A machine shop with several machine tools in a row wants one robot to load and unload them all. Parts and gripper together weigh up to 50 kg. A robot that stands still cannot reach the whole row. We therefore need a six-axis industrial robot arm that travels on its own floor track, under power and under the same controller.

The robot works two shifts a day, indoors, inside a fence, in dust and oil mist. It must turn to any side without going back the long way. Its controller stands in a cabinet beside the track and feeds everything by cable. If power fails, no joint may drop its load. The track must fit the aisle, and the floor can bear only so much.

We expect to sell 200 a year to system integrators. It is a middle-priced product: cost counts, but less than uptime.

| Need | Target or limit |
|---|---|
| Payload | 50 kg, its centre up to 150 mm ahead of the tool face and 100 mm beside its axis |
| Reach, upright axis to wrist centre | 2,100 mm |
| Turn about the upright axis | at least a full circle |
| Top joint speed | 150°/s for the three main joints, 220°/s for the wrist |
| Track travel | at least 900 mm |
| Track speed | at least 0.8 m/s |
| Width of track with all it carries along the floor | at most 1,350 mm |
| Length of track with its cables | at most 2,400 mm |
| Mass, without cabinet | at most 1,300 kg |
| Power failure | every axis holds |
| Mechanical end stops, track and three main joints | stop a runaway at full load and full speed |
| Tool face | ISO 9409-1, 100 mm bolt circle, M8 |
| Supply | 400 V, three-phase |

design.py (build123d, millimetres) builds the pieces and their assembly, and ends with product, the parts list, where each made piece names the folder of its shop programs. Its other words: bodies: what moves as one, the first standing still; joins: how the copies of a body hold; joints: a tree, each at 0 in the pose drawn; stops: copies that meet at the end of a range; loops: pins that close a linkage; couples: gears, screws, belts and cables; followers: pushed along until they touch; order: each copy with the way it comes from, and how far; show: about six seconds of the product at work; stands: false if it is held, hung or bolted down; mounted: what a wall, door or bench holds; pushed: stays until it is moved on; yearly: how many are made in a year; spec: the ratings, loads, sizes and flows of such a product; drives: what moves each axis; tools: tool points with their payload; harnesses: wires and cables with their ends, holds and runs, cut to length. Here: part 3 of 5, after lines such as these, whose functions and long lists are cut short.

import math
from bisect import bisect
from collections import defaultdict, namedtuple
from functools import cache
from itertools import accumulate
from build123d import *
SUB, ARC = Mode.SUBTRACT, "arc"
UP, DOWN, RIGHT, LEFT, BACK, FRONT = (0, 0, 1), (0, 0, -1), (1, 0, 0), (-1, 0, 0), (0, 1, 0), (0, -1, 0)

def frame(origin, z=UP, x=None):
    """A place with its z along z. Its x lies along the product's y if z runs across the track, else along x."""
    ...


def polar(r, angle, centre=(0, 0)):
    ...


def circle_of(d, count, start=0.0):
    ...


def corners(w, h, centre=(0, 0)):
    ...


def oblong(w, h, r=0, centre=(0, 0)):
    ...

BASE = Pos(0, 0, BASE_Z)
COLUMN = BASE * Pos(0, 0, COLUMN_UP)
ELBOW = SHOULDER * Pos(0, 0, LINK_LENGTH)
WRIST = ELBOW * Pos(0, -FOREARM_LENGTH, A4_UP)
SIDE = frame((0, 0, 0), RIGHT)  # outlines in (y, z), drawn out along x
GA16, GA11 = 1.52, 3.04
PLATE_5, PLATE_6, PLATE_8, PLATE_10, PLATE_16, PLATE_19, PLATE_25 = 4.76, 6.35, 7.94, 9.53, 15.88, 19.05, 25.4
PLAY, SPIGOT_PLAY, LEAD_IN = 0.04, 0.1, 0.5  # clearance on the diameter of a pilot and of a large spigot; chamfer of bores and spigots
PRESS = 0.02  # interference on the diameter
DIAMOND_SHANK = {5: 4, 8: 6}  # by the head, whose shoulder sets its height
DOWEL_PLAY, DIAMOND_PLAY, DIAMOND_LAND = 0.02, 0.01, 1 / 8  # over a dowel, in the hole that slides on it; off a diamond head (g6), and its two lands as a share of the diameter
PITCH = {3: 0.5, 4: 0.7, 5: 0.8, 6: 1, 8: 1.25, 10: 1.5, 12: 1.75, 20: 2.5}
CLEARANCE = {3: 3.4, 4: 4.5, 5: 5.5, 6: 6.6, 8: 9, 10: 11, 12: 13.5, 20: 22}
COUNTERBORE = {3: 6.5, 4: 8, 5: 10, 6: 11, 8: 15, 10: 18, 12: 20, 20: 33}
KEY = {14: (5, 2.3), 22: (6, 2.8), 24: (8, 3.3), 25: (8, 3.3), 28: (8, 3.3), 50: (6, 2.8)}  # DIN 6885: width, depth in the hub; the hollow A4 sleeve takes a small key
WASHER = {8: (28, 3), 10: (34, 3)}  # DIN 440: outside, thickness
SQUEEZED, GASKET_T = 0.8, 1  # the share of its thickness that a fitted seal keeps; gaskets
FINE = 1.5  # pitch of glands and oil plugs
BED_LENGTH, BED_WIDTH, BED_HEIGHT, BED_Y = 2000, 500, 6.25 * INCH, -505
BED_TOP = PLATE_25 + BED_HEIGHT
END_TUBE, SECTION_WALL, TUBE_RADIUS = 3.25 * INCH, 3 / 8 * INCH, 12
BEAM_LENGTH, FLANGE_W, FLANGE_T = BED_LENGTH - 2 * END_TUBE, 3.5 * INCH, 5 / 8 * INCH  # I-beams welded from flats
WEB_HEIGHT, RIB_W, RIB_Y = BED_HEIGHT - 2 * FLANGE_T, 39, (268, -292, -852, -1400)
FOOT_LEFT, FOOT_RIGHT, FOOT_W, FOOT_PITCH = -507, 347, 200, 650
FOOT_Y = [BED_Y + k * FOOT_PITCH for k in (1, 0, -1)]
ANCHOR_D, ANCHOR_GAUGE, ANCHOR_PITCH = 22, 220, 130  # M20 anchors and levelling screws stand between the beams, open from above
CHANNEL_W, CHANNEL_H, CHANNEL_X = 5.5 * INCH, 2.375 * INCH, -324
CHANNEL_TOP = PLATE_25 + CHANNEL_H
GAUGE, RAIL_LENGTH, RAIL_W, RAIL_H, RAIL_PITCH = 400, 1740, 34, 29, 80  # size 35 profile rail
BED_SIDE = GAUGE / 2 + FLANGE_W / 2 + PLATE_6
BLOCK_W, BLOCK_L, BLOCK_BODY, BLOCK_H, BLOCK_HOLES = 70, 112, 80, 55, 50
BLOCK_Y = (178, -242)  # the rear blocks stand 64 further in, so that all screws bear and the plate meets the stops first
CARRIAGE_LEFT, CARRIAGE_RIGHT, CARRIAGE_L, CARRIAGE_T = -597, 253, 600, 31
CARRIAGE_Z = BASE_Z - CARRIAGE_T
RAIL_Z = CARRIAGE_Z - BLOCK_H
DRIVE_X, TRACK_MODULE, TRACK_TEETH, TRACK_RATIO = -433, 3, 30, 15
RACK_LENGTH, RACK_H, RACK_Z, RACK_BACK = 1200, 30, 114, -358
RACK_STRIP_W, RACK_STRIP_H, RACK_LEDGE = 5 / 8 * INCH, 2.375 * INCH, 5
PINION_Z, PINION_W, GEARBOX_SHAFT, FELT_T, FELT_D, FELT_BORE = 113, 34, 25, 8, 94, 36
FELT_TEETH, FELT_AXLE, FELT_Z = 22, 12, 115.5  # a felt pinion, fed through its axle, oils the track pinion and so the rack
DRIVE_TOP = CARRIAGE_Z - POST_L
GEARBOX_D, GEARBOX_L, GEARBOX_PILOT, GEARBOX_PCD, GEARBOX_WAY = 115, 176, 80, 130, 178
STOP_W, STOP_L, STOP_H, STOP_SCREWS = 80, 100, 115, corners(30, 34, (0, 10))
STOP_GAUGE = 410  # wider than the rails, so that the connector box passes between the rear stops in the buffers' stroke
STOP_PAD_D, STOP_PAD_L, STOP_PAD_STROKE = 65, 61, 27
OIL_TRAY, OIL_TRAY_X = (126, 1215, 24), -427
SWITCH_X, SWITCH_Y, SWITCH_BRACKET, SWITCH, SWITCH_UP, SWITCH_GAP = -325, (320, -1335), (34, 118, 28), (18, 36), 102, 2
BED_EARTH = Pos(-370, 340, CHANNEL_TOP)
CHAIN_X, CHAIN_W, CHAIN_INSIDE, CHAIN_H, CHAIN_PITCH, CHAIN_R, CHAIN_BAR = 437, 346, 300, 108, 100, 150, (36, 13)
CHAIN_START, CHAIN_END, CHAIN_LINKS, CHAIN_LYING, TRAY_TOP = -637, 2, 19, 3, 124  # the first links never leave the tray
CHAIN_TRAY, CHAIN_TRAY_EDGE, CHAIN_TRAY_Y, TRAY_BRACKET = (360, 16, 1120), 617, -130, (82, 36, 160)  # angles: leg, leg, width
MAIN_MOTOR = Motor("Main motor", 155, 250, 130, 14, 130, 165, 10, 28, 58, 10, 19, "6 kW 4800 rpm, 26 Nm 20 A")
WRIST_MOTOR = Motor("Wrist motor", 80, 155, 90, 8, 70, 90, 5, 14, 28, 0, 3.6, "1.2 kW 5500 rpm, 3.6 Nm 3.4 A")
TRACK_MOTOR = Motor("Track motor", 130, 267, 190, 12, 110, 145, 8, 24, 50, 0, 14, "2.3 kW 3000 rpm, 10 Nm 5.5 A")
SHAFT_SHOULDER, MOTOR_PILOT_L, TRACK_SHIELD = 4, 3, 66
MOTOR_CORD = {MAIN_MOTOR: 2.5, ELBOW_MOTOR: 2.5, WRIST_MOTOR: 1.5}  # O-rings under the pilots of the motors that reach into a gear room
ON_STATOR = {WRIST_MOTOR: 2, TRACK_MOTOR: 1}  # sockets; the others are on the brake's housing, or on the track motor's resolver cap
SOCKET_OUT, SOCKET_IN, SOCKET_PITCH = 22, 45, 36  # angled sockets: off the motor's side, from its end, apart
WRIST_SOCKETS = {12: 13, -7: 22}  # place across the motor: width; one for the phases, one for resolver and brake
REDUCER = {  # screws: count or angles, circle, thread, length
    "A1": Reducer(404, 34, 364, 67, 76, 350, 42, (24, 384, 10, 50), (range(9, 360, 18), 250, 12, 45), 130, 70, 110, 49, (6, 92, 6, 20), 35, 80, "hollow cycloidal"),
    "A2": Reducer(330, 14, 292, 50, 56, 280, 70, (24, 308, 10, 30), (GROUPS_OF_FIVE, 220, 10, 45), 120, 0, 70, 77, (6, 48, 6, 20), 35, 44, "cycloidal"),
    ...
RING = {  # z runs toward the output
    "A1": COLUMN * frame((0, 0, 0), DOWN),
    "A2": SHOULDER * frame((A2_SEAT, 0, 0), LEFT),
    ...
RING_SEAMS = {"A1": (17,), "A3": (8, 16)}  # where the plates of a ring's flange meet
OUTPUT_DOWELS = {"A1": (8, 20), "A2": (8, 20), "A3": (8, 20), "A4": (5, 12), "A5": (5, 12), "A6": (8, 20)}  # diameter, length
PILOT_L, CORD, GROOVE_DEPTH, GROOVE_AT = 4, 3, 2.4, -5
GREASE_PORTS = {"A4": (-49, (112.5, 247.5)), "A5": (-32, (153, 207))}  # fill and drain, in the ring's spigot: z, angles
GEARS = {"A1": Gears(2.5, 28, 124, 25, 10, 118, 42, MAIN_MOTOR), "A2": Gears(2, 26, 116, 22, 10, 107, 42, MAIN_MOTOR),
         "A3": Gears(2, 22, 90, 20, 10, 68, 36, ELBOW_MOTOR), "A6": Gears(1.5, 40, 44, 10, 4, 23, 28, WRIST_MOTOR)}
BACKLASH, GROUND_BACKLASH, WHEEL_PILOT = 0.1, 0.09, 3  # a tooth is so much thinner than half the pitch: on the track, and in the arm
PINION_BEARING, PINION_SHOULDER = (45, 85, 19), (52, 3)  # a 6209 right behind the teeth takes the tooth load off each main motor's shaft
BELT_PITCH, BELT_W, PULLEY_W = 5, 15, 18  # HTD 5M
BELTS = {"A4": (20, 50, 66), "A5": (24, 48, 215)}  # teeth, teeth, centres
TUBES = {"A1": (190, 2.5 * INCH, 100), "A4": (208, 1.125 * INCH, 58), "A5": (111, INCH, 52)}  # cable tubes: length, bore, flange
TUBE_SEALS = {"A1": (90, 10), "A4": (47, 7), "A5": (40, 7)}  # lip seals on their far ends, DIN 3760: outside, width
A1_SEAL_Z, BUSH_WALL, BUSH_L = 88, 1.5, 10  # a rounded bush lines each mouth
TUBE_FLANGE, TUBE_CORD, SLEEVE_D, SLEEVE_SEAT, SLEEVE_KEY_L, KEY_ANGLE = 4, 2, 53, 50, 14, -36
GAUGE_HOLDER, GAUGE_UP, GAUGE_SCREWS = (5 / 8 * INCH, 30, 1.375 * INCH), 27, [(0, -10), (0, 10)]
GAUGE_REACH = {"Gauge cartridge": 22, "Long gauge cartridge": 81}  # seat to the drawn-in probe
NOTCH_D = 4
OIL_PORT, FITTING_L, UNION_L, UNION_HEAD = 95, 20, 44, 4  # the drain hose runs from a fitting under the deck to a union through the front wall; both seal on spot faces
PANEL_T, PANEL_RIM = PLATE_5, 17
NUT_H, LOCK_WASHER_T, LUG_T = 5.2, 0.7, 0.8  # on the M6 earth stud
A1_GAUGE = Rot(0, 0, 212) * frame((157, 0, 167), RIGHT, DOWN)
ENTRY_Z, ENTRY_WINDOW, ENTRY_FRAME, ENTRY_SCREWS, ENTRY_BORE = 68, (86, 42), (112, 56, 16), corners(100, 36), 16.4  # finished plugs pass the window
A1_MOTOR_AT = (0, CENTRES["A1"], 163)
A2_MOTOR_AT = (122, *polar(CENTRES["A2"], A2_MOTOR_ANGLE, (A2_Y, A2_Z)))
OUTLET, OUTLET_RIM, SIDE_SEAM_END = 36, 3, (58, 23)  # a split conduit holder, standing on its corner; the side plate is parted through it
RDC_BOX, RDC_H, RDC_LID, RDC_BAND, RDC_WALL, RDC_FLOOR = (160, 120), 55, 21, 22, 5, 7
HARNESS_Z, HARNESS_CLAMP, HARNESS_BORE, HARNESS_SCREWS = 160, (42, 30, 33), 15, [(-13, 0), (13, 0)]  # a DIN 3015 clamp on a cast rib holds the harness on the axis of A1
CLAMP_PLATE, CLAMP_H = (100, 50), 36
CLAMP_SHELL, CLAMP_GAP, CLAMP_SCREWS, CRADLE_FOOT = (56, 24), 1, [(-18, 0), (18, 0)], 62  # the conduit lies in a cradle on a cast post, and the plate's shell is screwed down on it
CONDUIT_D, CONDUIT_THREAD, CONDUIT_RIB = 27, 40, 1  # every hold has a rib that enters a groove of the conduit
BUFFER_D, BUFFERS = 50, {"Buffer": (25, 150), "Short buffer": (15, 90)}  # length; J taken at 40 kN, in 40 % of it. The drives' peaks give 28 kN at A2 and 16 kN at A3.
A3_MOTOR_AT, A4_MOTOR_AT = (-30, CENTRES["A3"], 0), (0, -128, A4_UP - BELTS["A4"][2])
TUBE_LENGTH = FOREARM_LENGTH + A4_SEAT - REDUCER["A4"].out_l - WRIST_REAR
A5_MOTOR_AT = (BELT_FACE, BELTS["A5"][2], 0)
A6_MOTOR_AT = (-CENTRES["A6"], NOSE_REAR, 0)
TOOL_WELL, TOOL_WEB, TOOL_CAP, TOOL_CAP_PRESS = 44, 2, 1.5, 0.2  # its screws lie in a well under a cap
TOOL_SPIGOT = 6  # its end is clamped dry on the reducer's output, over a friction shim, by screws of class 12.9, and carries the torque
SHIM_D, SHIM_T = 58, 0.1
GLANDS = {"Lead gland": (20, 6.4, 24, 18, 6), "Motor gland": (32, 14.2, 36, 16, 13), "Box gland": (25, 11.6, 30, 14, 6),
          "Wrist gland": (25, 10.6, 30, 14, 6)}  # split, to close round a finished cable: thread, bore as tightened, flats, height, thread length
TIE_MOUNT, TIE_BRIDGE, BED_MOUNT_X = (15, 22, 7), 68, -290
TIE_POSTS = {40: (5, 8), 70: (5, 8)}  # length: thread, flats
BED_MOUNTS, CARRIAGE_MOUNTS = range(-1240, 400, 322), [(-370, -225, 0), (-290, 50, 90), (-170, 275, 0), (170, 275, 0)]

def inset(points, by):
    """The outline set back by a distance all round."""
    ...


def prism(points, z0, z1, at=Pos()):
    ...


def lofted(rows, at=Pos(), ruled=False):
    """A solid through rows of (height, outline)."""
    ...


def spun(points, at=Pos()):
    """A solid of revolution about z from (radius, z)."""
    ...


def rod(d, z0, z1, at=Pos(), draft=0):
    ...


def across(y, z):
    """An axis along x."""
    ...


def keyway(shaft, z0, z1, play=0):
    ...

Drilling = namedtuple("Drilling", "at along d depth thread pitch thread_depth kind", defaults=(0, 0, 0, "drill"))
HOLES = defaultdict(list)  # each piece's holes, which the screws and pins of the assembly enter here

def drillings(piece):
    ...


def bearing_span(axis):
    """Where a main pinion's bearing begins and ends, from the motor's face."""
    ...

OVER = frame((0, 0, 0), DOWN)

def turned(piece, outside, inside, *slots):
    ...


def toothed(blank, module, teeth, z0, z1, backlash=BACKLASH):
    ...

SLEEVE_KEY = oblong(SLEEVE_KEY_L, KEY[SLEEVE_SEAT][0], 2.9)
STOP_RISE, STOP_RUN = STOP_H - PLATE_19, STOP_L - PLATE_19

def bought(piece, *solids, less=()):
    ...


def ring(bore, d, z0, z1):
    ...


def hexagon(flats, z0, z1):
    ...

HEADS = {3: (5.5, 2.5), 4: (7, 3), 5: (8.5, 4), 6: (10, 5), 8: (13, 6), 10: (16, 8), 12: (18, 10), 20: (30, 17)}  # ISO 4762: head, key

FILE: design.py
def make_nut():
    return bought("Nut", hexagon(10, 0, NUT_H), less=[rod(6, -1, NUT_H + 1)])


def make_earth_lock_washer():
    return bought("Washer", ring(6.4, 11, 0, LOCK_WASHER_T))


def make_set_screw():
    return bought("Set screw", rod(4, -6, 0), less=[hexagon(2, -2.5, 1)])


def make_drive_screw():
    return bought("Drive screw", rod(5, -8, 0), less=[hexagon(2.5, -3, 1)])


def make_stop_screw():
    return bought("Stop screw", rod(8, -16, 0), less=[hexagon(4, -5, 1)])


def make_sleeve_key():
    return bought("Key", prism(SLEEVE_KEY, 0, KEY[SLEEVE_SEAT][0]))


def make_pinion_bearing():
    bore, outside, width = PINION_BEARING
    return turned("Bearing", [(outside - PLAY, 0, width)], [(bore, 0, width)])


def motor_section(m):
    """A square frame whose corners are hollowed for the flange screws."""
    half, notch = m.size / 2, m.pcd / 2 * math.cos(math.radians(45)) - HEADS[m.screw][0] / 2 - 1
    corner = [(half, notch - 8, 2), (half - 5, notch, 1), (notch, notch, HEADS[m.screw][0] / 2), (notch, half - 5, 1), (notch - 8, half, 2)]
    return [(x * c - y * s, x * s + y * c, r) for c, s in ((1, 0), (0, 1), (-1, 0), (0, -1)) for x, y, r in corner]


def motor_sizes(m):
    """Rotor drum, bearing outside and width, the brake's far end."""
    return round(0.52 * m.size), 2 * m.shaft + 6, round(m.shaft / 2), -m.length + round(m.size / 7)


def motor_sockets(m):
    """Mouths of the power and the resolver socket, which are on the motor's +x side; z is the way out."""
    if m is WRIST_MOTOR:
        return [frame((m.size / 2 + 5.5, y, -22), DOWN) for y in WRIST_SOCKETS]
    if m is TRACK_MOTOR:
        return [frame((m.size / 2 + 32, 0, z), DOWN) for z in (-78, -m.length - 46)]
    return [frame((m.size / 2 + SOCKET_OUT, side * SOCKET_PITCH / 2, SOCKET_IN + 14 - m.length)) for side in (1, -1)]


def socket_solids(m, mouth):
    if m is WRIST_MOTOR:
        return [prism(oblong(12, WRIST_SOCKETS[round(mouth.position.Y)], 0, (-0.5, 0)), -12, 0, mouth)]
    on_cap = mouth.position.Z < -m.length
    barrel, root = (26, 17) if on_cap else (38 if m is TRACK_MOTOR else 22, m.size / 2 - 2)
    stem = frame((root, *tuple((mouth * Pos(0, 0, -barrel)).position)[1:]), RIGHT)
    return [spun([(0, -barrel - 13), (13, -barrel - 13, 6), (13, 0), (0, 0)], mouth), rod(20, 0, mouth.position.X - root - 2, stem), prism(oblong(24, 24, 3), 0, 6, stem)]


def make_stator(m):
    drum, race, width, _ = motor_sizes(m)
    sockets = [s for mouth in motor_sockets(m)[:ON_STATOR.get(m, 0)] for s in socket_solids(m, mouth)]
    if m is WRIST_MOTOR:  # a bridge for the cable tie
        sockets.append(prism([(-1, -9), (6, -9), (6, 9), (-1, 9), (-1, 6), (3, 6), (3, -6), (-1, -6)], -3, 3, frame((m.size / 2, 0, -TIE_BRIDGE), BACK)))
    bore = spun([(0, 5), (m.shaft / 2 + 4, 5), (m.shaft / 2 + 4, -4), (race / 2, -4), (race / 2, -6 - width), (drum / 2 + 0.6, -6 - width),
                 (drum / 2 + 0.6, width + 2 - m.stator), (race / 2, width + 2 - m.stator), (race / 2, -m.stator - 1), (0, -m.stator - 1)])
    frames = [prism(motor_section(m), -m.stator, -m.flange)]
    if m is TRACK_MOTOR:  # a seam parts its front shield from the stack
        frames = [prism(inset(motor_section(m), back), z0, z1) for back, z0, z1 in ((0, -TRACK_SHIELD, -m.flange), (0.7, -TRACK_SHIELD - 2, -TRACK_SHIELD), (0, -m.stator, -TRACK_SHIELD - 2))]
    return bought(f"{m.name} stator", prism(oblong(m.size, m.size, m.size / 14), -m.flange, 0), *frames, rod(m.pilot - PLAY, 0, MOTOR_PILOT_L), *sockets, less=[bore])


def make_motor_bearing(m):
    _, race, width, _ = motor_sizes(m)
    return bought("Bearing", ring(m.shaft + 2 + PLAY, race, 0, width))


def make_rotor(m):
    drum, _, width, end = motor_sizes(m)
    r, front, rear = m.shaft / 2, -4.05 - width, width + 0.05 - m.stator
    shaft = spun([(0, m.shaft_l), (r - 0.5, m.shaft_l), (r - 0.01, m.shaft_l - 0.5), (r - 0.01, SHAFT_SHOULDER), (r + 3.5, SHAFT_SHOULDER), (r + 3.5, -3.95), (r + 1, -3.95), (r + 1, front), (r + 4, front), (r + 4, front - 4),
                  (drum / 2, front - 4), (drum / 2, rear + 4), (r + 4, rear + 4), (r + 4, rear), (r + 1, rear), (r + 1, -m.stator - 12), (drum / 2, -m.stator - 12), (drum / 2, -m.stator - 18),
                  (r / 2, -m.stator - 18), (r / 2, end - 5), (0, end - 5)])
    return bought(f"{m.name} rotor", shaft, keyway(m.shaft, SHAFT_SHOULDER + 3, m.shaft_l - 3, PLAY))


def make_brake(m):
    drum, _, _, end = motor_sizes(m)
    sockets = [s for mouth in motor_sockets(m) if m not in ON_STATOR for s in socket_solids(m, mouth)]
    if m is TRACK_MOTOR:  # the cover on its side
        sockets.append(prism(oblong(49, 36, 3), 0, 1.5, frame((0, m.size / 2, end + 8), BACK)))
    return bought("Brake", prism(inset(motor_section(m), 0.7), -m.stator - 2, -m.stator), prism(motor_section(m), end, -m.stator - 2), *sockets,
                  less=[rod(m.shaft + 4, end - 1, 0), rod(drum + 2, -m.stator - 18.3, -m.stator - 11.7), prism(corners(m.size, m.size), -m.length, end)])


def make_resolver(m):
    end = motor_sizes(m)[3]
    cap = [rod(42, -m.length, -m.length - 33, draft=3), prism(oblong(50, 50, 5), -m.length - 8, -m.length + 1), *socket_solids(m, motor_sockets(m)[1])] if m is TRACK_MOTOR else []
    return bought("Resolver", prism(inset(motor_section(m), 0.7), end - 2, end), prism(motor_section(m), 6 - m.length, end - 2), prism(oblong(m.size - 16, m.size - 16, 0.39 * m.size), -m.length, 7 - m.length), *cap,
                  less=[rod(m.shaft / 2 + 1, end - 6, end + 1)])


def reducer_sizes(r):
    """Main bearing outside and bore, the carrier's gear part."""
    outside = r.ring_screws[1] - COUNTERBORE[r.ring_screws[2]] - 8
    return outside, outside - 2 * round(0.04 * r.flange_d), r.spigot_d - 18


def make_reducer_ring(axis):
    r = REDUCER[axis]
    race, _, gears = reducer_sizes(r)
    spigot, groove = (r.spigot_d - SPIGOT_PLAY) / 2, r.spigot_d / 2 - GROOVE_DEPTH
    toward_gauge = Rot(0, 0, bearing_of(RING[axis], BASE * A1_GAUGE)) * SIDE
    blade = [prism([(0, r.body_l), (4, r.body_l - 6), (-4, r.body_l - 6)], r.body_d / 2 - 2, r.body_d / 2 + 6, toward_gauge)] * (axis == "A1")  # the mastering probe rides over it
    return bought(f"{axis} reducer ring", spun([
        (r.input_d / 2 - 2, -r.spigot_l), (spigot - 1, -r.spigot_l), (spigot, 1 - r.spigot_l), (spigot, GROOVE_AT - 2), (groove, GROOVE_AT - 2), (groove, GROOVE_AT + 2), (spigot, GROOVE_AT + 2), (spigot, 0),
        (r.flange_d / 2 - 1, 0), (r.flange_d / 2, 1), (r.flange_d / 2, r.flange_t), (r.body_d / 2, r.flange_t), (r.body_d / 2, r.body_l - 1), (r.body_d / 2 - 1, r.body_l),
        (race / 2, r.body_l), (race / 2, 4), (gears / 2 + 1, 4), (gears / 2 + 1, 4 - r.spigot_l), (r.input_d / 2 - 2, 4 - r.spigot_l)]), *blade,
        less=[ring(r.flange_d - 1.6, r.flange_d + 2, z - 0.6, z + 0.6) for z in RING_SEAMS.get(axis, ())])


def make_main_bearing(axis):
    r = REDUCER[axis]
    race, bore, _ = reducer_sizes(r)
    return bought("Bearing", ring(bore, race, 7, r.body_l - 7))


def make_output_seal(axis):
    r = REDUCER[axis]
    race, bore, _ = reducer_sizes(r)
    return bought("Seal", ring(bore + 6, race, r.body_l - 6, r.body_l), ring(bore + 4.4, bore + 8, r.body_l - 4, r.body_l - 2))  # its lip is drawn free


def make_reducer_carrier(axis):
    r = REDUCER[axis]
    race, bore, gears = reducer_sizes(r)
    shoulder, seat, top, pilot = bore / 2 + 3, (bore - PLAY) / 2, r.out_l + PILOT_L, (r.pilot - PLAY) / 2
    middle = [(pilot, r.out_l), (pilot, top - LEAD_IN), (pilot - LEAD_IN, top), (r.tube / 2, top)]
    if axis == "A6":  # its pilot is a bore
        floor = r.out_l - TOOL_SPIGOT
        middle = [(r.pilot / 2 + LEAD_IN, r.out_l), (r.pilot / 2, r.out_l - LEAD_IN), (r.pilot / 2, floor), (0, floor)]
    return bought(f"{axis} reducer carrier", spun([
        (r.input_d / 2 + 1, 5 - r.spigot_l), (gears / 2, 5 - r.spigot_l), (gears / 2, 4.5), (shoulder, 4.5), (shoulder, 6.97), (seat, 6.97), (seat, r.body_l - 6.97), (shoulder, r.body_l - 6.97), (shoulder, r.body_l + 0.5),
        (race / 2, r.body_l + 0.5), (race / 2, r.out_l), *middle, (r.tube / 2, 4), (r.input_d / 2 + 1, 4)]),
        less=[rod(r.tube + 2 * SQUEEZED * TUBE_CORD, top - 1.3 * TUBE_CORD, top + 1)] * bool(r.tube))


def make_reducer_input(axis):
    r = REDUCER[axis]
    d, bore = (r.input_d - PLAY) / 2, r.tube and r.tube / 2 + 2
    seat = [rod(TUBE_SEALS[axis][0], -r.input_l - 1, TUBE_SEALS[axis][1] - r.input_l)] if axis in BELTS else []
    return bought(f"{axis} reducer input", spun([(bore, -r.input_l), (d, -r.input_l), (d, -r.spigot_l - 0.05), (d - 2, -r.spigot_l - 0.05), (d - 2, 4.05 - r.spigot_l), (d, 4.05 - r.spigot_l), (d, 3), (bore, 3)]), less=seat)


O_RINGS = {**{f"{axis} O ring": (r.spigot_d - 5, CORD) for axis, r in REDUCER.items()}, **{f"{axis} tube O ring": (REDUCER[axis].tube, TUBE_CORD) for axis in TUBES},
           **{f"{m.name} seal": (m.pilot - 2 * cord, cord) for m, cord in MOTOR_CORD.items()}}  # bore, cord


def make_o_ring(piece):
    bore, cord = O_RINGS[piece]
    with BuildPart() as p:
        Torus((bore + cord) / 2, cord / 2)
    return p.part


def make_tube_seal(axis):
    outside, width = TUBE_SEALS[axis]
    return bought("Seal", ring(REDUCER[axis].tube - 0.6, outside + 0.2, 0, width))


def make_tube_bush(axis):
    r = TUBES[axis][1] / 2
    inner, outer, rim = r - BUSH_WALL, r + PRESS, r + 1.1
    return bought("Bush", spun([(inner, -BUSH_L), (outer, -BUSH_L), (outer, 0), (rim, 0), (rim, 3), (inner, 3, 2.4)]))


def pulley_radius(teeth):
    return teeth * BELT_PITCH / (2 * math.pi) - 0.57


def make_pulley(piece, teeth, *bore, flanged=False):
    r = pulley_radius(teeth)
    grooves = [point for k in range(teeth) for point in (polar(r, (k - 0.3) * 360 / teeth), (*polar(r - 1.5, k * 360 / teeth), ARC), polar(r, (k + 0.3) * 360 / teeth))]
    flanges = [rod(2 * r + 5, z, z + 1) for z in (0, PULLEY_W - 1) if flanged]  # they keep the belt on
    return bought(piece, prism(grooves, 0, PULLEY_W), *flanges, less=bore)


def make_motor_pulley(axis):
    return make_pulley(f"{axis} motor pulley", BELTS[axis][0], rod(WRIST_MOTOR.shaft, -1, PULLEY_W + 1), keyway(WRIST_MOTOR.shaft, -1, PULLEY_W + 1), flanged=True)


def make_a4_pulley():
    return make_pulley("A4 pulley", BELTS["A4"][1], rod(SLEEVE_SEAT, -1, PULLEY_W + 1), keyway(SLEEVE_SEAT, -1, PULLEY_W + 1))


def make_a5_pulley():
    r = REDUCER["A5"]
    return make_pulley("A5 pulley", BELTS["A5"][1], rod(r.tube + 4, -1, PULLEY_W + 1), rod(r.input_d, -1, WHEEL_PILOT))


def make_belt(axis):
    """Round the large pulley at the origin and the small one on +x; its teeth are left out."""
    small, large, centres = BELTS[axis]
    lean = math.degrees(math.acos((pulley_radius(large) - pulley_radius(small)) / centres))
    def loop(back):
        a, b = pulley_radius(large) + back, pulley_radius(small) + back
        return [polar(a, lean), (-a, 0, ARC), polar(a, -lean), polar(b, -lean, (centres, 0)), (centres + b, 0, ARC), polar(b, lean, (centres, 0))]
    edge = (PULLEY_W - BELT_W) / 2
    return bought("Belt", prism(loop(1.7), edge, edge + BELT_W), less=[prism(loop(0.02), 0, PULLEY_W)])


def parting(reach, z0, z1):
    """Where the hinged halves of a split fitting meet."""
    return prism(corners(reach, 0.2, (reach / 2, 0)), z0, z1)


def make_entry_frame():
    length, width, height = ENTRY_FRAME
    return bought("Entry frame", prism(oblong(length, width, 5), 0, height), less=[rod(ENTRY_BORE, -1, height + 1), parting(length, -1, height + 1)])


def make_outlet_holder():
    rims = [prism(oblong(OUTLET + 2 * OUTLET_RIM, OUTLET + 2 * OUTLET_RIM, 3), z, z + OUTLET_RIM) for z in (-OUTLET_RIM, PLATE_5)]
    return bought("Holder", prism(oblong(OUTLET, OUTLET, 1), 0, PLATE_5), *rims, spun([(0, PLATE_5), (17, PLATE_5), (17, 22, 2), (0, 22)]), less=[conduit_bore(15), parting(OUTLET, -7, 23)])


def make_gland(piece):
    m, bore, flats, height, thread_l = GLANDS[piece]
    return bought("Gland", rod(m, -thread_l, 0), hexagon(flats, 0, 4), spun([(0, 4), (flats / 2 - 2, 4), (flats / 2 - 2, 6), (flats / 2, 6), (flats / 2, height, 3), (0, height)]),
                  less=[rod(bore, -thread_l - 1, height + 1), parting(flats, -thread_l - 1, height + 1)])


def conduit_bore(rib, at=Pos()):
    """The way through a hold of the conduit, along z, with its rib at the given height."""
    r, half = CONDUIT_D / 2, CONDUIT_RIB / 2
    return spun([(0, -40), (r, -40), (r, rib - half), (r - CONDUIT_RIB, rib - half), (r - CONDUIT_RIB, rib + half), (r, rib + half), (r, 40), (0, 40)], at)


def make_conduit_gland():
    return bought("Gland", rod(CONDUIT_THREAD, -5, 0), hexagon(46, 0, 6), spun([(0, 6), (20, 6), (20, 22, 3), (0, 22)]), less=[conduit_bore(10), parting(46, -7, 23)])


def make_conduit_shell(piece, z0, z1):
    return bought(piece, prism(oblong(*CLAMP_SHELL, 4), z0, z1), less=[conduit_bore(7, frame((0, 0, -CLAMP_H), BACK))])


def make_conduit_clamp():
    return make_conduit_shell("Conduit clamp", CLAMP_GAP / 2 - CLAMP_H, 0)


def make_conduit_cradle():
    return make_conduit_shell("Conduit cradle", -CRADLE_FOOT, -CLAMP_H - CLAMP_GAP / 2)


def make_harness_clamp():
    """One of two shells; the mouths of its bore are flared."""
    (length, width, height), r = HARNESS_CLAMP, HARNESS_BORE / 2
    bore = spun([(0, -width / 2), (r + 1, -width / 2), (r, 3 - width / 2), (r, width / 2 - 3), (r + 1, width / 2), (0, width / 2)], frame((0, 0, 0), BACK))
    return bought("Harness clamp", prism(oblong(length, width, 3), CLAMP_GAP / 2, height / 2), less=[bore, *(rod(CLEARANCE[6], 0, height, Pos(*spot)) for spot in HARNESS_SCREWS)])


def make_hose_fitting():
    return bought("Fitting", rod(16, -8, 0), hexagon(19, 0, 8), rod(17, 8, FITTING_L), less=[rod(6, -9, FITTING_L + 1)])


def make_drain_union():
    return bought("Drain union", rod(17, -UNION_L, -12), rod(20, -12, 0), hexagon(24, 0, UNION_HEAD), less=[rod(6, -UNION_L - 1, 0)])


def make_screw_plug(m):
    return bought("Plug", rod(m, -8, 0), rod(m + 5, 0, 3), less=[hexagon(m / 2, -3, 4)])


def make_port_plug():
    return bought("Plug", rod(8, -6, 0), less=[hexagon(4, -3, 1)])


def make_flange_cap():
    return bought("Cap", rod(TOOL_WELL + TOOL_CAP_PRESS, 0, TOOL_CAP))


def make_flange_shim():
    return bought("Flange shim", rod(SHIM_D, 0, SHIM_T))


def make_tie_post(length):
    m, flats = TIE_POSTS[length]
    return bought("Post stud", rod(m, -6, 0), hexagon(flats, 0, length))


def make_tie_mount():
    length, width, height = TIE_MOUNT
    return bought("Tie mount", prism(oblong(length, width, 2), 0, height), less=[prism(corners(5, width + 2), 3.5, 5.5)])


def make_buffer(piece):
    r, length = BUFFER_D / 2, BUFFERS[piece][0]
    return bought("Buffer stud", rod(8, -10, 0), spun([(0, 0), (r, 0), (r - 0.5, length, 3), (0, length)]))


def make_stop_pad():
    r = STOP_PAD_D / 2
    return bought("Pad stud", rod(12, -14, 0), spun([(0, 0), (r - 6, 0), (r, 24, ARC), (r - 14, STOP_PAD_L), (0, STOP_PAD_L)]), less=[rod(20, 12, STOP_PAD_L + 1), hexagon(10, 6, 13)])


def make_gauge_cartridge(piece):
    reach = GAUGE_REACH[piece]
    return bought("Gauge", rod(3, -reach, 0), rod(6, 5 - 0.85 * reach, 0), rod(8, -10, 0), hexagon(11, 0, 4), rod(9, 4, 7), rod(15, 7, 12))


RAIL_SECTION = [(17, 0), (17, 9), (12, 13), (12, 17), (17, 21), (17, 26), (14, RAIL_H)]
RAIL_SECTION += [(-x, z) for x, z in RAIL_SECTION[::-1]]


def make_rail():
    return bought("Rail", prism(RAIL_SECTION, -RAIL_LENGTH / 2, RAIL_LENGTH / 2, Plane.XZ.location))


def make_guide_block():
    nipple = spun([(0, 0), (4, 0), (4, 4), (2, 5), (3.2, 8, 1), (2, 10), (0, 10)], frame((0, BLOCK_L / 2, BLOCK_H - 15), BACK))
    return bought("Guide block", prism(corners(BLOCK_W, BLOCK_BODY), 8, BLOCK_H), prism(oblong(BLOCK_W - 2, BLOCK_L, 3), 9, BLOCK_H - 4), nipple, less=[prism(inset(RAIL_SECTION, -0.03), -BLOCK_L, BLOCK_L, Plane.XZ.location)])


def make_rack():
    """Its pitch line is the y axis, its teeth point to -x."""
    pitch, flank = math.pi * TRACK_MODULE, math.tan(math.radians(20))
    back, tip, root, end = RACK_BACK - DRIVE_X - TRACK_MODULE * TRACK_TEETH / 2, -TRACK_MODULE, 1.25 * TRACK_MODULE, RACK_LENGTH / 2
    middles = [y for k in range(-150, 150) if abs(y := -BED_Y + (k + 0.5) * pitch) < end - pitch / 2]
    teeth = [(x, y + side * (pitch / 4 - BACKLASH / 2 + x * flank)) for y in middles for x, side in ((root, -1), (tip, -1), (tip, 1), (root, 1))]
    return bought("Rack", prism([(back, -end), (root, -end), *teeth, (root, end), (back, end)], 0, RACK_H))


def make_felt_pinion():
    return toothed(ring(FELT_AXLE + 0.2, TRACK_MODULE * (FELT_TEETH + 2), 0, RACK_H), TRACK_MODULE, FELT_TEETH, 0, RACK_H)


def make_felt_axle():
    """It hangs from z = 0; oil runs down its bore and out of the cross hole."""
    head = DRIVE_TOP - PLATE_16 - FELT_Z
    return bought("Axle", rod(10, -9, 0), rod(20, 0, head - RACK_H - 0.3), rod(FELT_AXLE, 0, head), hexagon(22, head, head + 3),
                  less=[rod(3, -10, head - 8), rod(3, -7, 7, across(0, head - RACK_H / 2))])


def make_oil_cup():
    return bought("Oiler", rod(10, -6, 0), hexagon(14, 0, 5), spun([(0, 5), (9, 5), (9, 30, 2), (0, 30)]), less=[rod(3, -7, 9), rod(16, 8, 28)])


GEARBOX_Z = DRIVE_TOP + PLATE_10
ADAPTER_L = 47
HUB_SCREW = (-17, GEARBOX_L - 31)  # of the clamping hub: off the axis, height
HUB_KEY_ROOM = 0.2  # the clamp carries the torque, so the hub's groove clears the motor's key


def make_gearbox():
    size = TRACK_MOTOR.size
    room = spun([(0, -6), (17.53, -6), (17.53, 19.95), (45.5, 19.95), (45.5, 100.05), (29, 100.05), (29, GEARBOX_L - 5), (TRACK_MOTOR.pilot / 2, GEARBOX_L - 5), (TRACK_MOTOR.pilot / 2, GEARBOX_L + 1), (0, GEARBOX_L + 1)])
    barrel = spun([(0, -5), (GEARBOX_PILOT / 2, -5), (GEARBOX_PILOT / 2, 2), (GEARBOX_D / 2 - 0.5, 2), (GEARBOX_D / 2 - 0.5, 28), (GEARBOX_D / 2 - 1.5, 29), (GEARBOX_D / 2, 30), (GEARBOX_D / 2, 95), (60, 98), (60, GEARBOX_L - 10), (0, GEARBOX_L - 10)])
    return bought("Gearbox", prism(oblong(GEARBOX_D, GEARBOX_D, 12), 0, 15), barrel, prism(oblong(size, size, 11), GEARBOX_L - ADAPTER_L, GEARBOX_L), less=[room])


def make_gearbox_output():
    shoulder, end = PINION_Z + PINION_W - GEARBOX_Z, PINION_Z + 1 - GEARBOX_Z
    return bought("Gearbox output", rod(GEARBOX_SHAFT - 0.02, end, shoulder), rod(35, shoulder, 20), rod(90, 20, 100), keyway(GEARBOX_SHAFT, end + 2, shoulder - 2, PLAY), less=[rod(21, 70, 101)])


def make_gearbox_input():
    top = GEARBOX_L - SHAFT_SHOULDER
    floor = GEARBOX_L - TRACK_MOTOR.shaft_l - 2
    return bought("Gearbox input", rod(52, 100.5, top), rod(20, 70.5, 101),
                  less=[rod(TRACK_MOTOR.shaft, floor, top + 1), keyway(TRACK_MOTOR.shaft, floor + 2, top + 1, -HUB_KEY_ROOM), prism(corners(30, 2, (-15, 0)), floor, top + 1)])


def make_chain_link(piece):
    """From its pin at the origin to its eye one pitch along y."""
    inner, outer, middle, r = CHAIN_INSIDE / 2, CHAIN_W / 2, (CHAIN_INSIDE + CHAIN_W) / 4, CHAIN_H / 2
    with BuildPart() as p:
        add(prism([(2, -r), (CHAIN_PITCH - 2, -r), (CHAIN_PITCH - 2, 0), (CHAIN_PITCH - 22, r), (22, r), (2, 0)], inner, outer, SIDE))
        add([rod(CHAIN_PITCH - 1, inner, middle, SIDE), rod(CHAIN_PITCH - 1, middle + 0.3, outer, across(CHAIN_PITCH, 0))])
        add([rod(CHAIN_PITCH - 0.4, middle, outer + 1, SIDE), rod(CHAIN_PITCH - 0.4, inner - 1, middle + 0.3, across(CHAIN_PITCH, 0))], mode=SUB)
        add(rod(34, inner, outer, SIDE))
        add([rod(34.3, inner, outer + 1, across(CHAIN_PITCH, 0)), rod(18, inner - 1, outer + 1, SIDE)], mode=SUB)
        for side in (1, -1):
            add(prism(oblong(*CHAIN_BAR, 0, (CHAIN_PITCH / 2, side * (r - CHAIN_BAR[1] / 2))), 0, inner, SIDE))
            root = side * (r - CHAIN_BAR[1])
            add(prism([(inner, root), (inner - 8, root), (inner, root - side * 8)], -CHAIN_BAR[0] / 2, 0, frame((0, CHAIN_PITCH / 2 - CHAIN_BAR[0] / 2, 0), FRONT)))  # blend into the side plate
        if piece.endswith("end"):  # the comb that the cables are tied to
            add(prism(oblong(10, 8, 0, (CHAIN_PITCH / 2 - 18, 18)), 0, inner, SIDE))
            for x in range(0, 140, 25):
                add(prism(oblong(30, 8, 0, (CHAIN_PITCH / 2 - 3, 18)), max(x - 5, 0), x + 5, SIDE))
        mirror(about=Plane.YZ)
        if HOLES[piece]:
            add(drillings(piece), mode=SUB)
    return p.part


def make_limit_switch():
    return bought("Limit switch", prism(oblong(*SWITCH, 2), 0, 8))


def make_power_socket():
    studs = [rod(7, side * 20, side * 37, across(y, 18)) for side in (1, -1) for y in (-14, 14)]
    levers = [prism([(9 * way, 12), (44 * way, 22), (44 * way, 42), (34 * way, 42), (9 * way, 24)], side * 29, side * 33, SIDE) for side in (1, -1) for way in (1, -1)]
    return bought("Power socket", prism(oblong(43, 113, 4), 0, 4), prism(oblong(43, 94, 4), 4, 28), prism(oblong(34, 80, 3), -8, 0), *(prism(oblong(8, 40, 2, (x, 0)), 12, 27) for x in (-25, 25)), *studs, *levers)


def make_power_plug():
    return bought("Plug", lofted([(0, oblong(43, 94, 6)), (68, oblong(40, 84, 12))]), rod(39, 68, 82, Pos(0, 10)), hexagon(41, 82, 92).moved(Pos(0, 10)))  # its gland has an insert for three cables


def make_data_socket():
    lever = [*(prism([(-4, 8), (21, 14), (21, 23), (4, 34), (-4, 34)], side * 14, side * 15.5, SIDE) for side in (1, -1)), prism(corners(1.5, 8, (20, 18.5)), -15, 15, SIDE), rod(5, -17, 17, across(0, 13))]
    return bought("Data socket", prism(oblong(28, 40, 4), 0, 3), prism(oblong(24, 24, 3), 3, 24), prism(oblong(20, 20, 2), -8, 0), *lever[::-1])


def make_data_plug():
    return bought("Plug", prism(oblong(27, 27, 4), 0, 50), rod(22, 50, 72))


# ================================================================ the assembly, step by step
PLACES, BODIES, THREADS, JOINS, ORDER = defaultdict(list), defaultdict(list), defaultdict(list), [], [[]]
GROUPS = []
# Screws are grade 12.9 and set with thread locker; cast faces that meet without a gasket or O-ring are bedded in flange sealant
THIN_WALLS = {"Socket panel": PANEL_T, "Entry plate": PLATE_5, "Resolver box": RDC_WALL}  # tapped right through
CAST_RECESSES = ("Elbow cover", "Swing cover", "Resolver lid")  # the rooms for their screws' heads are cast in


def way_of(at):
    return tuple(round(v, 6) for v in Plane(at).z_dir)


def point(at, x=0, y=0, z=0):
    return tuple(round(v, 3) for v in (at * Pos(x, y, z)).position)


def where(copy):
    piece, _, number = copy.rpartition("-")
    return PLACES[piece][int(number) - 1]


def place(piece, on, at):
    PLACES[piece].append(at)
    BODIES[on].append(f"{piece}-{len(PLACES[piece])}")
    return BODIES[on][-1]


def step(copies, way, travel=150):
    ORDER[-1].append({"put": list(copies), "from": way, "travel": travel})


def put(piece, on, places, way=None, travel=150):
    """Places one copy, or a list of them, and fits them in one step; they come along their own z unless a way is given."""
    several = isinstance(places, list)
    copies = [place(piece, on, at) for at in (places if several else [places])]
    step(copies, way or way_of(where(copies[0])), travel)
    return copies if several else copies[0]


def begin(group):
    """What follows is built aside, until fit() brings it in."""
    GROUPS.append(group)
    ORDER.append([])


def fit(way, travel=300):
    group, steps = GROUPS.pop(), ORDER.pop()
    ORDER[-1].append({"group": group, "steps": steps})
    step(["@" + group], way, travel)


def weld(copy, *others):
    JOINS.extend([copy, other, "weld"] for other in others)


def drill(copy, mouth, d, depth, thread=0, pitch=0, thread_depth=0, kind="drill"):
    """Enters a hole in the copy's piece, from the mouth against its z."""
    piece, own = copy.rpartition("-")[0], where(copy).inverse() * mouth
    hole = Drilling(point(own), tuple(-v + 0.0 for v in way_of(own)), d, round(depth, 2), thread, pitch, round(thread_depth, 2), kind)
    if hole not in HOLES[piece]:
        HOLES[piece].append(hole)
        if thread:
            THREADS[piece].append({"male": False, "d": thread, "pitch": pitch, "from": hole.at, "to": point(own, z=-min(thread_depth, THIN_WALLS.get(piece, depth) if thread > 4 else depth))})


def tap(copy, mouth, m, engaged, pitch=None):
    pitch = pitch or PITCH[m]
    drill(copy, mouth, round(m - pitch + 0.001, 1), math.ceil(engaged + 1.5 * pitch) + math.ceil(1.6 * pitch), m, pitch, math.ceil(engaged + 1.5 * pitch))


def screws(on, m, length, face, spots, through, into, grip, sink=0, reach=2):
    """Cap screws into a face. Their heads bear at grip above it, in counterbores of depth sink; reach is how deep inside they lie."""
    copies = []
    for spot in spots:
        mouth = face * Pos(*spot)
        for copy in through:
            cast = copy.rpartition("-")[0] in CAST_RECESSES
            drill(copy, mouth * Pos(0, 0, grip + sink * (not cast)), CLEARANCE[m], grip + sink * (not cast) + 0.5)
            if sink:
                drill(copy, mouth * Pos(0, 0, grip + sink), COUNTERBORE[m], sink, kind="cast" if cast else "flat")
        tap(into, mouth, m, length - grip)
        copies.append(place(f"Screw M{m}x{length}", on, mouth * Pos(0, 0, grip)))
    step(copies, way_of(face), length + sink + reach)
    return copies


def dowel(on, d, length, face, spot, tight, centred=None):
    """A pin, half of it pressed into a face; pinned() then makes the hole that slides over it.
    Where a pilot or a round pin has centred the piece already, it is a diamond pin that only clocks it, with its reliefs toward that spot.
    A diamond pin is captive between its shoulder and the drill's point of that hole, 0.3 over its head."""
    mouth = face * Pos(*spot)
    kind, shank, turn = ("Diamond dowel", DIAMOND_SHANK[d], bearing_of(mouth, face * Pos(*centred))) if centred else ("Dowel", d, 0)
    drill(tight, mouth, shank - PRESS, length / 2 + 2, kind="ream")
    JOINS.append([put(f"{kind} {d}x{length}", on, mouth * Pos(0, 0, -length / 2) * Rot(0, 0, turn), travel=length), tight, "press"])
    return mouth * Rot(180, 0, 0), d, length / 2 + (0 if centred else 2)


def dowel_pair(on, d, length, face, spots, tight):
    """A round pin that locates and a diamond pin that clocks."""
    return [dowel(on, d, length, face, spots[0], tight), dowel(on, d, length, face, spots[1], tight, spots[0])]


def pinned(copy, pin):
    mouth, d, depth = pin
    drill(copy, mouth, d + DOWEL_PLAY, depth, kind="ream")


def screw_in(piece, on, mouth, into, m, engaged, pitch=None, spot_face=None, tapped=None):
    """A gland, plug, post or buffer with a thread of its own; spot_face is (diameter, depth). Without into, its hole is there already."""
    if spot_face:
        drill(into, mouth * Pos(0, 0, spot_face[1]), *spot_face, kind="flat")
    if into:
        tap(into, mouth, m, tapped or engaged, pitch)
    THREADS[piece] = [{"male": True, "d": m, "pitch": pitch or PITCH[m], "from": (0, 0, 0), "to": (0, 0, -engaged)}]
    return put(piece, on, mouth, travel=engaged + 10)


def press_in(piece, on, at, tight, way=None, travel=30):
    JOINS.append([put(piece, on, at, way, travel), tight, "press"])


def split_gland(piece, on, mouth, into, spot_face=None, wall=0):
    """It closes round the laid cable, whose plugs have passed the bare hole."""
    m, *_, thread_l = GLANDS[piece]
    screw_in(piece, on, mouth, into, m, thread_l, FINE, spot_face)
    if wall:
        drill(into, mouth, m - 2, wall)


def earth_screw(on, face, into):
    """The lug lies between its head and a serrated washer that bites through the paint."""
    tap(into, face, 6, SECTION_WALL)
    put("Earth lock washer", on, face, travel=20)
    put("Earth screw", on, face * Pos(0, 0, LOCK_WASHER_T + LUG_T), travel=20)


def gauge_holder(on, face, into):
    """A holder with its cartridge, whose probe points against the face's x."""
    begin(f"gauge on the {on}")
    holder = put("Gauge holder", on, face)
    screw_in("Gauge cartridge", on, face * frame((GAUGE_HOLDER[0] / 2, 0, GAUGE_UP), RIGHT), holder, 8, 10, tapped=GAUGE_HOLDER[0])
    fit(way_of(face), 120)
    screws(on, 4, 45, face, GAUGE_SCREWS, [holder], into, GAUGE_HOLDER[2])

def zero_holes(axis, angle, ring_spot, link, link_spot):
    """The two holes that a wrist axis is mastered by; spots are (radius, z) about the reducer."""
    for copy, (r, z) in ((f"{axis} reducer ring-1", ring_spot), (link, link_spot)):
        drill(copy, radial(axis, angle, r, z), NOTCH_D, 6, kind="ream")


def radial(axis, angle, r, z):
    return RING[axis] * Rot(0, 0, angle) * frame((r, 0, z), RIGHT)


def grease_ports(axis, r):
    z, angles = GREASE_PORTS[axis]
    return [radial(axis, angle, r, z) for angle in angles]


def tie_mounts(on, faces, into):
    for face in faces:
        screws(on, 4, 10, face, [(0, 0)], [put("Tie mount", on, face, travel=20)], into, 2.5, TIE_MOUNT[2] - 2.5)


def motor_unit(m, on, rotor_body, at, turn=0):
    """A servo motor, its shaft along z and turned by an angle; gives stator, rotor and the part with the rear socket."""
    width = motor_sizes(m)[2]
    parts = [place(f"{m.name} stator", on, at), place(f"{m.name} rotor", rotor_body, at * Rot(0, 0, turn)), place(f"{m.name} brake", on, at), place(f"{m.name} resolver", on, at),
             *(place(f"{m.name} bearing", on, at * Pos(0, 0, z)) for z in (-4 - width, -m.stator))]
    step(parts, way_of(at))
    return [*parts[:2], parts[3 if m is TRACK_MOTOR else 2]]


def motor_screws(m, on, stator, into, length):
    screws(on, m.screw, length, where(stator) * Rot(180, 0, 0), circle_of(m.pcd, 4, 45), [stator], into, m.flange, reach=m.length)


def reducer_unit(axis, housing, output):
    """A reducer with its seals, and the gear wheel or cable tube that it carries."""
    at, r = RING[axis], REDUCER[axis]
    step([place(f"{axis} {part}", on, at) for part, on in (("reducer ring", housing), ("main bearing", housing), ("output seal", housing), ("reducer carrier", output), ("reducer input", f"{axis} input"))], way_of(at))
    ORDER[-1].append({"put": [place(f"{axis} O ring", housing, at * Pos(0, 0, GROOVE_AT))], "in_place": "opened"})  # stretched over the spigot
    d, length = OUTPUT_DOWELS[axis]
    pinned(f"{axis} reducer carrier-1", (output_face(axis) * OVER * Pos(*dowel_spot(axis)) * OVER, d, length / 2))
    if r.tube:
        face = output_face(axis) * Pos(0, 0, PILOT_L)
        put(f"{axis} tube O ring", output, face * Pos(0, 0, -0.65 * TUBE_CORD), travel=20)
        tube = put(f"{axis} cable tube", output, face * Rot(180, 0, 0), way_of(at), 230)
        screws(output, 4, 12, face, circle_of((r.tube + TUBES[axis][2]) / 2 + 1, 3), [tube], f"{axis} reducer carrier-1", TUBE_FLANGE)
        if axis in BELTS:  # the belt runs dry: the grease stays in the reducer
            press_in(f"{axis} tube seal", f"{axis} input", input_face(axis) * Pos(0, 0, -TUBE_SEALS[axis][1]), f"{axis} reducer input-1", travel=130)
            for mouth in grease_ports(axis, r.spigot_d / 2 - 0.5):
                screw_in("Port plug", housing, mouth, f"{axis} reducer ring-1", 8, 6, 1)
        for mouth in (Pos(0, 0, -TUBE_FLANGE) * OVER, Pos(0, 0, TUBES[axis][0])):
            press_in(f"{axis} tube bush", output, where(tube) * mouth, tube)
    if axis in GEARS:
        gear_wheel(axis)


def gear_wheel(axis):
    """The centre gear, a tooth of which faces the pinion."""
    wheel = put(f"{axis} wheel", f"{axis} input", input_face(axis) * Pos(0, 0, -WHEEL_PILOT) * Rot(0, 0, bearing_of(input_face(axis), MOTOR[axis])))
    input_screws(axis, wheel, GEARS[axis].web)


def input_face(axis):
    return RING[axis] * Pos(0, 0, -REDUCER[axis].input_l) * Rot(180, 0, 0)


def output_face(axis):
    return RING[axis] * Pos(0, 0, REDUCER[axis].out_l)


def bearing_of(at, other):
    """The angle about z at which the other place lies."""
    x, y, _ = (at.inverse() * other).position
    return math.degrees(math.atan2(y, x))


def input_screws(axis, copy, grip, sink=0):
    count, pcd, m, length = REDUCER[axis].input_screws
    screws(f"{axis} input", m, length, input_face(axis), circle_of(pcd, count), [copy], f"{axis} reducer input-1", grip, sink)


def ring_screws(axis, on, housing):
    r = REDUCER[axis]
    count, pcd, m, length = r.ring_screws
    screws(on, m, length, RING[axis], circle_of(pcd, count, 180 / count), [f"{axis} reducer ring-1"], housing, r.flange_t, (r.body_l - r.flange_t) * (r.body_d > pcd - COUNTERBORE[m]))


def dowel_spot(axis):
    """On the link's face, between the pilot and the screws."""
    r = REDUCER[axis]
    return polar(40, -15) if axis == "A6" else ((r.pilot + r.out_screws[1]) / 4, 0)


def dowelled_link(piece, on, at, axes, travel=150):
    """Its dowels are pressed in on the bench and then slide into the reducers' outputs, so that no press force goes through a bearing."""
    begin(f"{piece.lower()} with dowel")
    link = put(piece, on, at)
    for axis in axes:
        dowel(on, *OUTPUT_DOWELS[axis], output_face(axis) * OVER, dowel_spot(axis), link, (0, 0))
    fit(way_of(RING[axes[0]]), travel)
    return link


def output_screws(axis, on, link, grip, sink=4):
    angles, pcd, m, length = REDUCER[axis].out_screws
    screws(on, m, length, output_face(axis), [polar(pcd / 2, a) for a in angles], [link], f"{axis} reducer carrier-1", grip, sink, TUBE_LENGTH)


def set_screw(on, hub, z):
    """It bears on the motor's shaft, opposite the key."""
    mouth = where(hub) * frame((-WRIST_MOTOR.shaft / 2, 0, z), LEFT)
    drill(hub, mouth * Pos(0, 0, 12), 3.3, 16, 4, PITCH[4], 14)
    put("Set screw", on, mouth * Pos(0, 0, 6), travel=20)


def geared_motor(axis, on):
    """A motor with its pinion, a gap of which faces the wheel."""
    g, at, rotor_body = GEARS[axis], MOTOR[axis], f"{axis} rotor"
    m = g.motor
    put(f"{m.name} seal", on, at * Pos(0, 0, MOTOR_PILOT_L + SQUEEZED * MOTOR_CORD[m] / 2) * OVER, travel=20)
    begin(f"{axis} motor")
    MOTORS[axis] = stator, rotor, _ = motor_unit(m, on, rotor_body, at, bearing_of(at, RING[axis]) + 180 / g.pinion)
    if m is MAIN_MOTOR:
        begin(f"{axis} pinion and bearing")
    pinion = put(f"{axis} pinion", rotor_body, where(rotor))
    if m is MAIN_MOTOR:
        press_in("Pinion bearing", rotor_body, at * Pos(0, 0, bearing_span(axis)[0]), pinion, way_of(at * OVER), 100)
        fit(way_of(at))
    if m.end_screw:
        put(f"Shaft washer M{m.end_screw}", rotor_body, at * Pos(0, 0, m.shaft_l + 1))
        screws(rotor_body, m.end_screw, 20, where(rotor) * Pos(0, 0, m.shaft_l), [(0, 0)], [], rotor, 1 + WASHER[m.end_screw][1])
    else:
        set_screw(rotor_body, pinion, 8)
    fit(way_of(at * Rot(180, 0, 0)), 200)
    return stator


def motor_pulley(axis, z):
    pulley = put(f"{axis} motor pulley", f"{axis} rotor", MOTOR[axis] * Pos(0, 0, z))
    set_screw(f"{axis} rotor", pulley, PULLEY_W / 2)


def belt(axis, on, pulley):
    at = where(pulley)
    ORDER[-1].append({"put": [place(f"{axis} belt", on, at * Rot(0, 0, bearing_of(at, MOTOR[axis])))], "in_place": "wound"})  # endless: slipped on while the motor is loose


MOTOR = {  # z runs along the shaft, x toward the sockets
    "track": frame((DRIVE_X, 0, GEARBOX_Z + GEARBOX_L), DOWN, FRONT),
    "A1": COLUMN * frame(A1_MOTOR_AT, DOWN, RIGHT),
    "A2": COLUMN * frame(A2_MOTOR_AT, LEFT, BACK),
    "A3": ELBOW * frame(A3_MOTOR_AT, LEFT, FRONT),
    "A4": ELBOW * frame(A4_MOTOR_AT, FRONT, RIGHT),
    "A5": WRIST * frame(A5_MOTOR_AT, RIGHT, FRONT),
    "A6": WRIST * frame(A6_MOTOR_AT, FRONT, RIGHT),
}
MOTORS = {}


def build_bed():
    # MIG fillet welds, whose beads are not drawn
    feet = put("Foot", "bed", [Pos((FOOT_LEFT + FOOT_RIGHT) / 2, y) for y in FOOT_Y])
    for spot in corners(ANCHOR_GAUGE, ANCHOR_PITCH, (0, FOOT_Y[0])):
        drill(feet[0], Pos(*spot, PLATE_25), ANCHOR_D, PLATE_25 + 1)
    middle, strips, tops, cheeks, flanges = PLATE_25 + BED_HEIGHT / 2, {}, {}, {}, []
    for side in (-1, 1):
        x, out = side * GAUGE / 2, (side, 0, 0)
        begin("left beam" if side < 0 else "right beam")
        lower = put("Beam flange", "bed", frame((x, BED_Y, PLATE_25 + FLANGE_T / 2), BACK), UP)
        web = put("Beam web", "bed", frame((x - PLATE_10 / 2, BED_Y, middle), RIGHT), UP)
        upper = tops[side] = put("Top flange", "bed", frame((x, BED_Y, BED_TOP - FLANGE_T / 2), BACK), UP)
        weld(web, lower, upper)
        for rib in put("Beam rib", "bed", [frame((x + side * (PLATE_10 + RIB_W) / 2, y - PLATE_10 / 2, middle), BACK) for y in RIB_Y], out):
            weld(rib, web, lower, upper)
        cheeks[side] = put("Side cheek", "bed", [frame((x + side * FLANGE_W / 2, y, middle), out, (0, side, 0)) for y in FOOT_Y])
        for cheek in cheeks[side]:
            weld(cheek, lower, upper)
        strips[side] = put("Rail strip", "bed", frame((x, BED_Y, BED_TOP), UP, (0, side, 0)))
        weld(strips[side], upper)
        fit(UP)
        weld(lower, *feet)
        flanges += [lower, upper]
    tubes, backings = {}, {}
    for end in (1, -1):
        y = BED_Y + end * (BED_LENGTH - END_TUBE) / 2
        tubes[end] = put("End tube", "bed", frame((0, y, middle), (end, 0, 0), (0, end, 0)), (0, end, 0))
        for side in (-1, 1):
            backings[end, side] = put("Stop backing", "bed", frame((side * STOP_GAUGE / 2, y, BED_TOP - SECTION_WALL - PLATE_19), UP, (end, 0, 0)), (side, 0, 0))
            weld(backings[end, side], tubes[end])
        weld(tubes[end], *flanges, *(put("Tube cap", "bed", frame((side * BED_WIDTH / 2, y, middle), (side, 0, 0))) for side in (-1, 1)))
    channel = put("Rack channel", "bed", frame((CHANNEL_X, BED_Y, CHANNEL_TOP), BACK), UP)
    weld(channel, *feet)
    for foot, cheek, y in zip(feet, cheeks[1], FOOT_Y):
        edges = (y - FOOT_W / 2, y + FOOT_W / 2 - PLATE_10)
        for plate in put("Left gusset", "bed", [frame((CHANNEL_X - CHANNEL_W / 2, edge, PLATE_25), BACK, LEFT) for edge in edges], UP):
            weld(plate, foot, channel)
        for plate in put("Right gusset", "bed", [frame((BED_SIDE, edge + PLATE_10, PLATE_25), FRONT) for edge in edges], RIGHT):
            weld(plate, foot, cheek)
    strip_back = RACK_BACK + RACK_STRIP_W - RACK_LEDGE
    rack_strip = put("Rack strip", "bed", frame((strip_back, BED_Y, CHANNEL_TOP + RACK_STRIP_H / 2), LEFT, FRONT), UP)
    weld(rack_strip, channel)

    for foot, y in zip(feet, FOOT_Y):  # they level the bed, which is then grouted and anchored
        screws("bed", 20, 45, Pos(0, y, PLATE_25), [(-ANCHOR_GAUGE / 2, 0), (ANCHOR_GAUGE / 2, 0)], [], foot, 45 - PLATE_25)
    for side in (-1, 1):  # the rail's screws pass the strip and hold in the beam
        face, spots = Pos(side * GAUGE / 2, BED_Y, BED_TOP), [(0, (k - 10.5) * RAIL_PITCH) for k in range(22)]
        seat = face * Pos(0, 0, RAIL_Z - BED_TOP)
        screws("bed", 8, 40, face, spots, [put("Rail", "bed", seat)], tops[side], 17 + RAIL_Z - BED_TOP, 12)
        for spot in spots:
            drill(strips[side], seat * Pos(*spot), CLEARANCE[8], RAIL_Z - BED_TOP + 0.5)
    put("Guide block", "carriage", [Pos(side * GAUGE / 2, BLOCK_Y[1], RAIL_Z) for side in (-1, 1)], BACK, 720)  # their nipples face away from the buffers
    put("Guide block", "carriage", [Pos(side * GAUGE / 2, BLOCK_Y[0], RAIL_Z) for side in (-1, 1)], BACK, 280)
    face = Pos(OIL_TRAY_X, BED_Y, CHANNEL_TOP)
    screws("bed", 4, 8, face, [(50, y) for y in (-560, -190, 190, 560)], [put("Oil tray", "bed", face, LEFT)], channel, GA16)
    rack = put("Rack", "bed", Pos(DRIVE_X + TRACK_MODULE * TRACK_TEETH / 2, BED_Y, RACK_Z))
    screws("bed", 8, 25, frame((RACK_BACK, BED_Y, RACK_Z + RACK_H / 2), RIGHT), [((k - 4.5) * 125, 0) for k in range(10)], [rack_strip], rack, strip_back - RACK_BACK)

    tie_mounts("bed", [Pos(BED_MOUNT_X, y, CHANNEL_TOP) * Rot(0, 0, 90) for y in BED_MOUNTS], channel)

    begin("chain tray")  # stitch welded to its brackets
    tray = put("Chain tray", "bed", frame((CHAIN_TRAY_EDGE, CHAIN_TRAY_Y, TRAY_TOP - GA11), UP, LEFT))
    brackets = put("Tray bracket", "bed", [frame((BED_SIDE, y, TRAY_TOP - GA11), DOWN) for y in FOOT_Y[:2]])
    weld(tray, *brackets)
    fit(RIGHT)
    for bracket, cheek, y in zip(brackets, cheeks[1], FOOT_Y):
        screws("bed", 6, 12, frame((BED_SIDE, y, TRAY_TOP - GA11 - 25), RIGHT), [(-55, 0), (0, 0), (55, 0)], [bracket], cheek, PLATE_5)
    for y, end in zip(SWITCH_Y, (1, -1)):
        face = frame((SWITCH_X, y, CHANNEL_TOP), UP, (0, end, 0))
        bracket = put("Switch bracket", "bed", face)
        screws("bed", 4, 12, face, [(24, -7), (24, 7)], [bracket], channel, PLATE_5)
        face = face * frame((0, 0, SWITCH_UP), LEFT, FRONT)
        screws("bed", 3, 10, face, [(0, -12), (0, -3)], [put("Limit switch", "bed", face)], bracket, 4.5, 3.5)
    for end, side in ((1, 1), (1, -1), (-1, 1), (-1, -1)):
        face = frame((side * STOP_GAUGE / 2, BED_Y + end * (BED_LENGTH - STOP_L) / 2, BED_TOP), UP, (end, 0, 0))
        begin(f"end stop {len(PLACES['Stop foot']) + 1}")
        foot = put("Stop foot", "bed", face)
        plate = put("Stop face", "bed", face * frame((0, -STOP_L / 2, PLATE_19 + STOP_RISE / 2), BACK), UP)
        weld(plate, foot)
        for rib in put("Stop gusset", "bed", [face * frame((x, PLATE_19 - STOP_L / 2, PLATE_19), RIGHT) for x in (-STOP_W / 2, STOP_W / 2 - PLATE_8)], UP):
            weld(rib, foot, plate)
        fit(UP)
        screws("bed", 10, 45, face * Pos(0, 0, -SECTION_WALL), STOP_SCREWS, [foot], backings[end, side], SECTION_WALL + PLATE_19)
        for spot in STOP_SCREWS:
            drill(tubes[end], face * Pos(*spot), CLEARANCE[10], SECTION_WALL + 2)
        screw_in("Stop pad", "bed", face * frame((0, -STOP_L / 2, CARRIAGE_Z + CARRIAGE_T / 2 - BED_TOP), FRONT), plate, 12, 14)
    earth_screw("bed", BED_EARTH, channel)
